**Hand-over after the customer visit: 70 µm cell strainer for 50 mL tubes**

The customer supplies cell-culture and tissue laboratories. Their users pour or pipette a cell suspension through a small sieve cup in the mouth of an upright 50 mL conical tube. Single cells pass and clumps stay behind. The cup is then thrown away. They want 2,000,000 a year.

**Fit**
- Tube bore is 27 to 28 mm, typically 27.3 mm. The outside is 29.3 mm. No standard fixes the bore.
- Racks hold tubes at 36 mm pitch, and neighbouring tubes must be usable together.
- Nothing may reach more than 15 mm below the tube's rim, or it dips into the filtrate.
- The customer's pack pocket is 45 x 35 x 18 mm.

**Use**
- Openings of 70 µm, within 10%.
- The cup takes 5 mL in one pour and drains by gravity.
- It should go on draining when clumps cover the bottom.
- Users complain of cups that stall because air can't leave the tube. Ours should drain without being touched.
- Some users press soft tissue through with a syringe plunger, at up to 1.5 N.
- Gloved fingers or forceps must be able to place and remove it without touching the sample's path, with less than 1 N.

**Environment**
- It is sterile on delivery, by electron beam or gamma rays, to one in a million, with three years of shelf life.
- It meets water, buffers and a brief wetting with ethanol, at 4 to 40 °C.
- Nothing that could leach or shed may touch the sample beyond what the sieve itself needs.

**Mass and cost**
- Used strainers are incinerated, so the customer wants less than 1.5 g each.
- Target cost is 0.12 dollars ex works, before packing and sterilising.

The designer's answer:

## What the tube and the user ask

The forces are small:

- **Liquid:** a cup brimming 12.4 mm above its floor has a head of 0.0124 × 9,810 = 122 Pa.
- **Plunger:** the brief says 1.5 N. I size for 2 N.
- **Lifting:** at most 1 N, taken at one side of the cup.

Air is harder. A wet 70 µm opening holds air back up to about 4 × 0.072 / 0.00007 = 4,100 Pa. Displaced air will therefore not come up through wet cloth against 122 Pa. It needs a path outside the cup.

## A cup that drains after its floor is blinded

| Choice | Option | Result |
|---|---|---|
| Sieve shape | Cone of cloth | Even at 27 mm across and 18 mm deep it holds π/4 × 27² × 18 / 3 = 3.4 mL. Too small |
| | Solid cup, cloth floor | 343 mm² of cloth, and flow stops when clumps cover it |
| | **Cup with cloth floor and side windows** | Adds about 490 mm² of cloth |
| Support | Press fit in the bore | The bore varies by 1 mm, and the fit closes the air path |
| | Flat flange on the rim | Can seal on a wet rim |
| | **Flange on four spacers** | Leaves a 0.5 mm slot for air |
| Holding the cloth | Glue | Another substance in the sample's path |
| | Welding patches on | Five patches to place, and nylon does not fuse with polypropylene |
| | **Moulding the frame round the cloth** | Buries every edge in one shot |

The cup is 15 mm high, with 13 mm below the rim. The mouth is 24.6 mm across and the inside narrows downward by 3° a side. It holds π × 12.05² × 11.2 = 5.1 mL above the floor's lip, plus about 0.6 mL at the lip and in the window recesses: 5.7 mL.

The four windows are about 16 mm wide and 7.7 mm high. Their sills slope inward so that they drain.

## Hanging in a bore that no standard fixes

The band round the bottom ring is 26.6 mm across and the ribs 26.5 mm. That leaves 0.2 mm a side in the smallest bore and 0.7 mm in the largest. A 26 mm foot enters first, and a chamfer 0.4 mm wide and 1 mm high leads the band past the rim. With the band against the tube, the side cloth still stands about 0.5 mm off the wall.

The spacers reach 30.2 mm across their ends. In a 28 mm bore the cup can shift 0.7 mm, and the far spacer still overlaps the rim by 15.1 − 0.7 − 14.0 = 0.4 mm. The slot between spacers gives about 40 mm² for air.

The flange is 31.7 mm across, so centred neighbours at 36 mm pitch clear by 4.3 mm, and by 2.9 mm when both shift together in 28 mm bores. A tab 12.5 mm wide projects 7.5 mm in the flange's plane, which keeps the cup flat enough for the pack. It reaches 23.35 mm from the axis, so it must point diagonally between tubes, and all tabs in a rack the same way: two from adjacent tubes turned into one gap overlap by 0.7 mm when centred, and by up to 2.1 mm when shifted. At 1 N, pinched 19.6 mm from the axis, its 1.5 mm thickness sees about 19.6 N·mm / 4 mm³ = 5 MPa. That is low for polypropylene.

## Cloth that wets, in a frame that stretches

Polypropylene cloth would fuse with the frame, but water does not wet it. At a contact angle near 100°, water needs roughly 700 Pa to enter a 70 µm opening, and the head is 122 Pa. Nylon wets. With 45 µm threads the cloth is (70/115)² = 37% open.

The frame is a radiation-stabilised polypropylene, because ordinary grades turn brittle after sterilising. Polystyrene loses because the mouth carries an inward bead over the sleeve's top edge. Stripping that bead off the core stretches it by 0.23 / 12.3 = 1.9%, close to where polystyrene breaks.

| Piece | Count | Material | Process |
|---|---|---|---|
| Frame | 1 | Medical polypropylene | Injection moulded round both meshes |
| Side mesh | 1 | Woven PA66 monofilament, 0.1 mm | Die-cut band, wound into a cone, lap welded |
| Floor mesh | 1 | The same cloth | Die-cut disc |

The cost aim decides the number of inserts. One sleeve behind all four windows replaces four patches, so the loader handles two pieces instead of five. Both come from one cloth.

## Burying every edge

The sleeve is 9.7 mm high: the windows' 7.7 mm and 1 mm in each ring. Its 1.5 mm lap and the 0.8 mm where the end climbs on to it lie inside one rib. That makes 2.3 mm. With the lap centred it reaches 1.55 mm to one side, which sets the rib's width at 3.4 mm. Load does not: 2 N in straight tension on a single rib is less than 1 MPa.

The floor disc is 24.2 mm across, over a 20.9 mm opening. In the tool it can slide about 0.75 mm before the steel that forms the outer groove stops it. About 0.7 mm then stays buried on the short side, but the far edge lies bare in the groove, where cut threads can shed. The vacuum holder must therefore centre the disc more closely; how closely is to be worked out before release.

The floor lies 2.5 mm above the foot's lower edge. The frame shrinks about 1.6% and the cloth does not, so the floor hangs slack. I estimate 1.6 mm of travel under a 2 N push, which stays clear of the bench.

## What the tool asks of the shape

At an estimated 20 s a shot, two million parts take 11,000 machine hours in a single cavity, so the tool needs at least two cavities.

A conical core forms the inside and carries the sleeve. Two side slides form the outside, and a cavity plate forms the foot. Steel pinches the cloth round every opening. The shape follows:

- Ribs are widest, 3.4 mm, at the windows' edge. They narrow to 3.2 mm outside and 2.8 mm inside, so they release from slides and core.
- Ledges rise 0.2 mm across their width, and the flange's underside rises toward the tab's tip.
- Melt enters at the flange and reaches the bottom ring only through the ribs. A low spine on each rib adds about a tenth to that section.

## Bought parts and order of assembly

Only the cloth is bought, woven and heat-set on the roll.

1. Cut the disc and the band.
2. Wind the band into a cone and weld its lap.
3. Slip the sleeve on the core, with its seam at a rib.
4. Hold the disc on the core's end by vacuum.
5. Close the tool and inject the frame.
6. Draw the slides, open, and strip the strainer off the core.
7. Inspect for holes and flash, pack and irradiate.

## Check against the brief

| Target | Verdict |
|---|---|
| 70 µm ± 10% | Set by the bought cloth; to be tested after moulding |
| Bore 27 to 28 mm | Met: 26.6 mm band, spacers on the rim at both ends |
| 36 mm pitch | Met if all tabs are turned to the same diagonal |
| 15 mm below the rim | Met: 13 mm |
| Pack 45 x 35 x 18 mm | Met: 39.2 x 31.7 x 15 mm |
| 5 mL in one pour | Met: about 5.7 mL |
| Drains with the floor covered | Partly met: the windows drain, but about 1.3 mL stays below their sills. To ask the customer: may that much stay? If not, the sills must come lower before release, at the expense of the ring that holds both cloths |
| Drains without being touched | Missed when films close the air path |
| 1.5 N push | To be tested: the floor's edge pulls at about 0.2 N/mm under 2 N |
| Less than 1 N to place and remove | The tab keeps fingers off the sample's path, and nothing grips the tube; wet-film force to be tested |
| Sterility, three years, fluids, 4 to 40 °C | Materials chosen for it; to be tested |
| Nothing extra in the sample's path | Polypropylene and nylon only; what they leach after irradiation is to be tested, and the floor disc must be centred closely enough that no cut edge lies bare to shed |
| Less than 1.5 g | Met: 1.2 g |
| 0.12 dollars | Not costed; served by two inserts, one cloth and one shot. Cloth, resin, machine time and loading must be priced before release |

The stall is the main miss. A water film at 60° of contact holds 2 × 0.072 × 0.5 / gap. That is 360 Pa in the band's 0.2 mm gap, and 144 Pa in the slot under the flange, against 122 Pa of head. Clearing the band's film in a centred cup takes a band of about 25.8 mm, which leaves only 0.4 mm of plastic outside the sleeve instead of 0.8 mm. I keep the plastic, because even that gap frees only a brimming cup: as the head falls, the film holds again. Instead, before release the frame must get an air channel down one side, past flange, band and foot, too wide for a film to close at the last few millimetres of head. Its width has to be worked out and tested wet; it takes some cloth and cup volume, and must not let a pour past the sieve. The model does not have this channel yet, and its sills are still at the height that keeps back about 1.3 mL.

Without that channel, if flow stalls, the user lifts the tab by about 10 mm, which brings the band out of the tube. The windows then stand above the rim, so liquid over their sills can run down outside the tube. In a 27 mm bore the foot's 0.5 mm gap can still hold 144 Pa, so there the cup may have to come right out.

Two more weak spots remain. The cloth is held only by melt locked round its threads, so the floor's pull must be tested where least of it is buried. The sleeve must also sit accurately on the core, because little plastic covers its top edge and the seam has only 0.15 mm to spare in its rib. The loader's error has to be worked out against both before the tool is ordered.

design.py (build123d, millimetres) builds the pieces and their assembly, and ends with product, the parts list, where each made piece names the folder of its shop programs. Its other words: bodies: what moves as one, the first standing still; joins: how the copies of a body hold; order: each copy with the way it comes from, and how far; carries: the load of its use; yearly: how many are made in a year; spec: the ratings, loads, sizes and flows of such a product.

FILE: design.py
"""Cell strainer, 70 um, for 50 mL conical tubes: a polypropylene frame moulded over two nylon mesh inserts."""
from math import degrees, hypot, radians, sqrt, tan

from build123d import *


# Flange and tab. The flange covers the rim of a 50 mL conical tube (tube 50, 29.3 outside).
height = 15
flange_d = 31.7
flange_t = 1.5
tab_w = 12.5
tab_out = 7.5
tab_blend = 1
edge_r = 0.5
under_rise = 0.1  # of the underside toward the tab's tip, for release

# A spacer at the head of each rib stands on the rim, so that the tube's air leaves under the flange.
spacer_h = 0.5
spacer_w = 1
spacer_l = 2.4
spacer_d = 30.2
spacer_draft = 10

# Ribs and band hang in the tube's bore (27 to 28). A chamfer leads the band past the rim.
band_d = 26.6
lead_w = 0.4
lead_h = 1
groove_d = 25.2
groove_top = 3.3
groove_r = 0.25
foot_d = 26
foot_h = 2.4
foot_bore = 24
ring_r = 0.4
bevel = 0.2  # rise across the ledges of band, groove and lip, for release
draft = 1

# The inside is one cone from the mouth to the floor's lip. The windows are sunk into it, between two ramps.
mouth_d = 24.6
mouth_r = 0.7
taper = 3
sill_z = 5.8
sill_ramp = 0.4  # so that it drains
mouth_ramp = 0.2
bead_r = 0.6  # under the mouth, which strips off the core with 2% of stretch
sunk = 0.25  # at the top of a window
floor_d = 20.9
floor_z = 2.5
lip_t = 0.5  # above and below the floor mesh
lip_slope = 0.7

# Ribs: rounded posts that lie just within both rings, each with a low, round spine on its inner face.
ribs = 4
rib_w = 3.4
rib_inner_w = 2.8
rib_outer_w = 3.2
rib_inset = 0.05
rib_r = 0.4
rib_flare = 1.4
flare_h = 2.2
spine_w = 2
spine_t = 0.35
spine_top_t = 0.15

# Woven nylon: 70 um openings, 220 threads an inch, 37% open. The weave is drawn as plain cloth
mesh_t = 0.1
sleeve_taper = 2
lap = 1.5
joggle = 0.8  # where the outer end climbs on to the lap
buried = 1  # the sleeve's margin in each ring
disc_d = 24.2  # nearly fills the tool at the groove, so that it can't lie far off centre

# The sleeve is wound to the size of the mould's core, and lies a little slack once the frame has shrunk.
shrinkage = 0.016
slack = shrinkage * mouth_d / 2  # drawn as a smooth cone that stands so far outside the windows' edges

flange_z = height - flange_t
mid_z = height - flange_t / 2
seat_z = flange_z - spacer_h
sleeve_z = sill_z - buried
sleeve_top = flange_z + buried
ramp_low, ramp_high = sill_z - sill_ramp, flange_z + mouth_ramp
tab_tip = flange_d / 2 + tab_out
slope = tan(radians(draft))


def bore(z):
    """Radius of the inside at height z."""
    return mouth_d / 2 + (z - mid_z) * tan(radians(taper))


def window(z):
    """Radius of the windows' inner edges at height z."""
    return bore(flange_z) + sunk + (z - flange_z) * tan(radians(sleeve_taper))


def cloth(z):
    """Inner radius of the side mesh at height z."""
    return window(z) + slack


def round_off(sketch, corners, radius):
    fillet([sketch.vertices().sort_by_distance((*corner, 0))[0] for corner in corners], radius)


def make_side_mesh():
    """A conical sleeve. Its seam is a welded lap inside the rib at +y."""
    lap_arc, joggle_arc = degrees(lap / cloth(sleeve_z)), degrees(joggle / cloth(sleeve_z))

    def section(angle, lift):
        low, high = cloth(sleeve_z) + lift, cloth(sleeve_top) + lift
        with BuildSketch(Plane.XZ.rotated((0, 0, 90 - lap_arc / 2 + angle))) as strip:
            Polygon((low, sleeve_z), (low + mesh_t, sleeve_z),
                    (high + mesh_t, sleeve_top), (high, sleeve_top), align=None)
        return strip.sketch

    turn, climb, top = section(0, 0), section(-joggle_arc, 0), section(0, mesh_t)
    with BuildPart() as sleeve:
        revolve(turn, Axis.Z, 360 - joggle_arc)
        loft([climb, top])
        revolve(top, Axis.Z, lap_arc)
    return sleeve.part


def make_floor_mesh():
    with BuildPart() as disc:
        with BuildSketch(Plane.XY.offset(floor_z)):
            Circle(disc_d / 2)
        extrude(amount=mesh_t)
    return disc.part


def rib_section(z, flare=0):
    """Across the rib on +x: widest at the windows' edge, so that it draws from core and slides."""
    inner, outer = bore(z) + rib_inset, band_d / 2 - rib_inset
    half = [(inner, rib_inner_w), (window(z), rib_w), (outer, rib_outer_w)]
    left = [(sqrt(r**2 - (w / 2 + flare) ** 2), w / 2 + flare) for r, w in half]
    right = [(x, -y) for x, y in left]
    with BuildSketch() as section:
        with BuildLine():
            Polyline(left)
            ThreePointArc(left[-1], (outer, 0), right[-1])
            Polyline(right)
            ThreePointArc(left[0], (inner, 0), right[0])
        make_face()
        round_off(section, [left[0], left[-1], right[0], right[-1]], rib_r)
    return Pos(0, 0, z) * section.sketch


def make_rib():
    """One rib of the frame, on +x."""
    with BuildPart() as rib:
        # Post: it takes the cloth from both sides and flares into the sill
        root = ramp_low - ring_r
        loft([rib_section(root + share * flare_h, rib_flare * (1 - share) ** 2) for share in (0, 0.5, 1)])
        loft([rib_section(root + flare_h), rib_section(mid_z)])

        # Spine: it rises out of the mouth and deepens down to the floor's lip
        for z, depth in ((floor_z, spine_t), (flange_z, spine_top_t), (mid_z, -rib_inset)):
            with BuildSketch(Plane.XY.offset(z)):
                with Locations((bore(z) - depth, 0)):
                    Ellipse(spine_w / 4, spine_w / 2, align=(Align.MIN, Align.CENTER))
        loft(ruled=True)

        # Spacer
        with BuildSketch(Plane.XY.offset(seat_z)):
            with Locations((spacer_d / 2, 0)):
                RectangleRounded(spacer_l, spacer_w, rib_r, align=(Align.MAX, Align.CENTER))
        extrude(amount=spacer_h + under_rise, taper=-spacer_draft)
    return rib.part


def make_moulding():
    """The frame, with the cloth's room still filled."""
    rib = make_rib()
    with BuildPart() as frame:
        # Flange and tab, with draft underneath and a rounded rim
        with BuildSketch(Plane.XY.offset(flange_z)) as plan:
            Circle(flange_d / 2)
            SlotCenterPoint((-tab_tip / 2, 0), (tab_w / 2 - tab_tip, 0), tab_w)
            fillet(plan.vertices().filter_by_position(Axis.X, -flange_d / 2, 0), tab_blend)
        extrude(amount=flange_t)
        Hole(band_d / 2, 2 * height)
        with BuildSketch(Plane.XZ):
            Polygon((band_d / 2, flange_z), (tab_tip + 1, flange_z), (tab_tip + 1, flange_z + under_rise), align=None)
        revolve(axis=Axis.Z, mode=Mode.SUBTRACT)
        rim = frame.edges().filter_by(lambda edge: hypot(edge.center().X, edge.center().Y) > spacer_d / 2)
        fillet(rim.filter_by(Axis.Z, reverse=True), edge_r)

        # Top ring: a rounded mouth, whose bead covers the sleeve's upper margin
        with BuildSketch(Plane.XZ) as ring:
            mouth, bead = (bore(height), height), (bore(ramp_high), ramp_high)
            Polygon((window(flange_z), flange_z), (band_d / 2, flange_z), (band_d / 2, height), mouth, bead, align=None)
            round_off(ring, [mouth], mouth_r)
            round_off(ring, [bead], bead_r)
        revolve(axis=Axis.Z)

        # Bottom ring: foot, groove and band outside; sill, cone and floor lip inside
        lip_top, lip_under = floor_z + mesh_t + lip_t, floor_z - lip_t
        with BuildSketch(Plane.XZ) as ring:
            foot = [(foot_bore / 2, 0), (foot_d / 2 - foot_h * slope, 0)]
            groove = [(groove_d / 2, foot_h + bevel), (groove_d / 2, groove_top - bevel)]
            band = [(band_d / 2, groove_top + lead_h), (band_d / 2, sill_z - bevel)]
            inside = [(bore(z), z) for z in (ramp_low, lip_top + lip_slope)]
            lip_root = (foot_bore / 2 - lip_under * slope, lip_under - bevel)
            Polygon(*foot, (foot_d / 2, foot_h), *groove, (band_d / 2 - lead_w, groove_top), *band,
                    (window(sill_z), sill_z), *inside, (floor_d / 2, lip_top), (floor_d / 2, lip_under), lip_root,
                    align=None)
            round_off(ring, [*foot, *band, *inside, lip_root], ring_r)
            round_off(ring, groove, groove_r)
        revolve(axis=Axis.Z)

        # Ribs
        with PolarLocations(0, ribs):
            add(rib)
    return frame.part


def make_frame():
    moulding, inserts = make_moulding(), [make_side_mesh(), make_floor_mesh()]
    with BuildPart() as frame:
        add(moulding)
        add(inserts, mode=Mode.SUBTRACT)  # the cloth's room: the melt closes round it
    return frame.part


if __name__ == "__main__":
    assembly = Compound(children=[
        Location() * make_frame(),  # Frame-1
        Location() * make_side_mesh(),  # Side mesh-1
        Location() * make_floor_mesh(),  # Floor mesh-1
    ])

tab_grip = [tab_out / 2 - tab_tip, 0, mid_z]
weight_n = 0.012
press_n = 2  # a light push on the floor mesh
floor_slack = 1.4  # the sag that the frame's shrinkage leaves in it
vent_lift = seat_z - groove_top  # brings the band out of the tube
product = {
    "name": "Cell strainer, 70 um, for 50 mL tubes",
    "yearly": 2000000,
    "pieces": {
        "Frame": {"folder": "frame", "material": "PP medical", "finish": "translucent #d4dbf0 plastic"},
        "Side mesh": {"folder": "side_mesh", "material": "fabric", "finish": "translucent #c8cfdf plastic"},
        "Floor mesh": {"folder": "floor_mesh", "material": "fabric", "finish": "translucent #c8cfdf plastic"},
    },
    "bodies": {"strainer": ["Frame-1", "Side mesh-1", "Floor mesh-1"]},
    "joins": [["Frame-1", "Side mesh-1", "overmould"], ["Frame-1", "Floor mesh-1", "overmould"]],
    "order": [{"put": ["Side mesh-1", "Floor mesh-1"]}, {"put": ["Frame-1"], "from": [0, 0, 1], "travel": 20}],
    "carries": [{"on": ["Floor mesh-1"], "newtons": press_n}],
    "spec": {
        "size": [tab_tip + flange_d / 2, flange_d, height],
        "grams": 1.2,
        "mates": [],  # no standard fixes the bore of a 50 mL tube
        "wetted": ["Frame-1", "Side mesh-1", "Floor mesh-1"],
        "meets": ["water", "ethanol"],
        "range_c": [4, 40],
        # The head of a full cup drives it through the weave of floor and windows
        "flows": [{"of": "water", "bar": 0.0012, "in": [0, 0, seat_z], "out": [0, 0, floor_z / 2]}],
        # Tube, plunger and peel pack are other ware; the other hand holds tube or pack. Wet-film forces are estimates.
        "acts": [
            {"act": "lift", "mate": "peel pack", "from": 0, "to": 20, "grip": "Frame-1", "at": tab_grip,
             "by": ["weight"], "curve": [[0, 0], [0.2, weight_n], [20, weight_n]], "source": "worked"},
            {"act": "seat in tube", "mate": "tube 50", "from": 0, "to": seat_z, "grip": "Frame-1", "at": tab_grip,
             "by": ["weight", "spacers on the tube's rim"],
             "curve": [[0, -weight_n], [seat_z - 0.1, -weight_n], [seat_z, 0.5]], "source": "worked"},
            {"act": "press soft material through", "mate": "syringe plunger", "from": 0, "to": floor_slack + 0.2,
             "grip": "Floor mesh-1", "at": [0, 0, floor_z + mesh_t], "by": ["tension of the floor mesh"],
             "curve": [[0, 0], [floor_slack, 0.1], [floor_slack + 0.2, press_n]], "source": "worked"},
            {"act": "raise to vent", "mate": "tube 50", "from": 0, "to": vent_lift, "grip": "Frame-1", "at": tab_grip,
             "by": ["weight", "liquid in the cup", "suction"],
             "curve": [[0, 0], [0.2, 0.1], [1, 0.07], [vent_lift, 0.07]], "source": "worked"},
            {"act": "lift out of tube", "mate": "tube 50", "from": 0, "to": height, "grip": "Frame-1", "at": tab_grip,
             "by": ["weight", "suction"],
             "curve": [[0, 0], [0.2, 0.05], [1, 0.02], [height, 0.02]], "source": "worked"},
        ],
    },
}
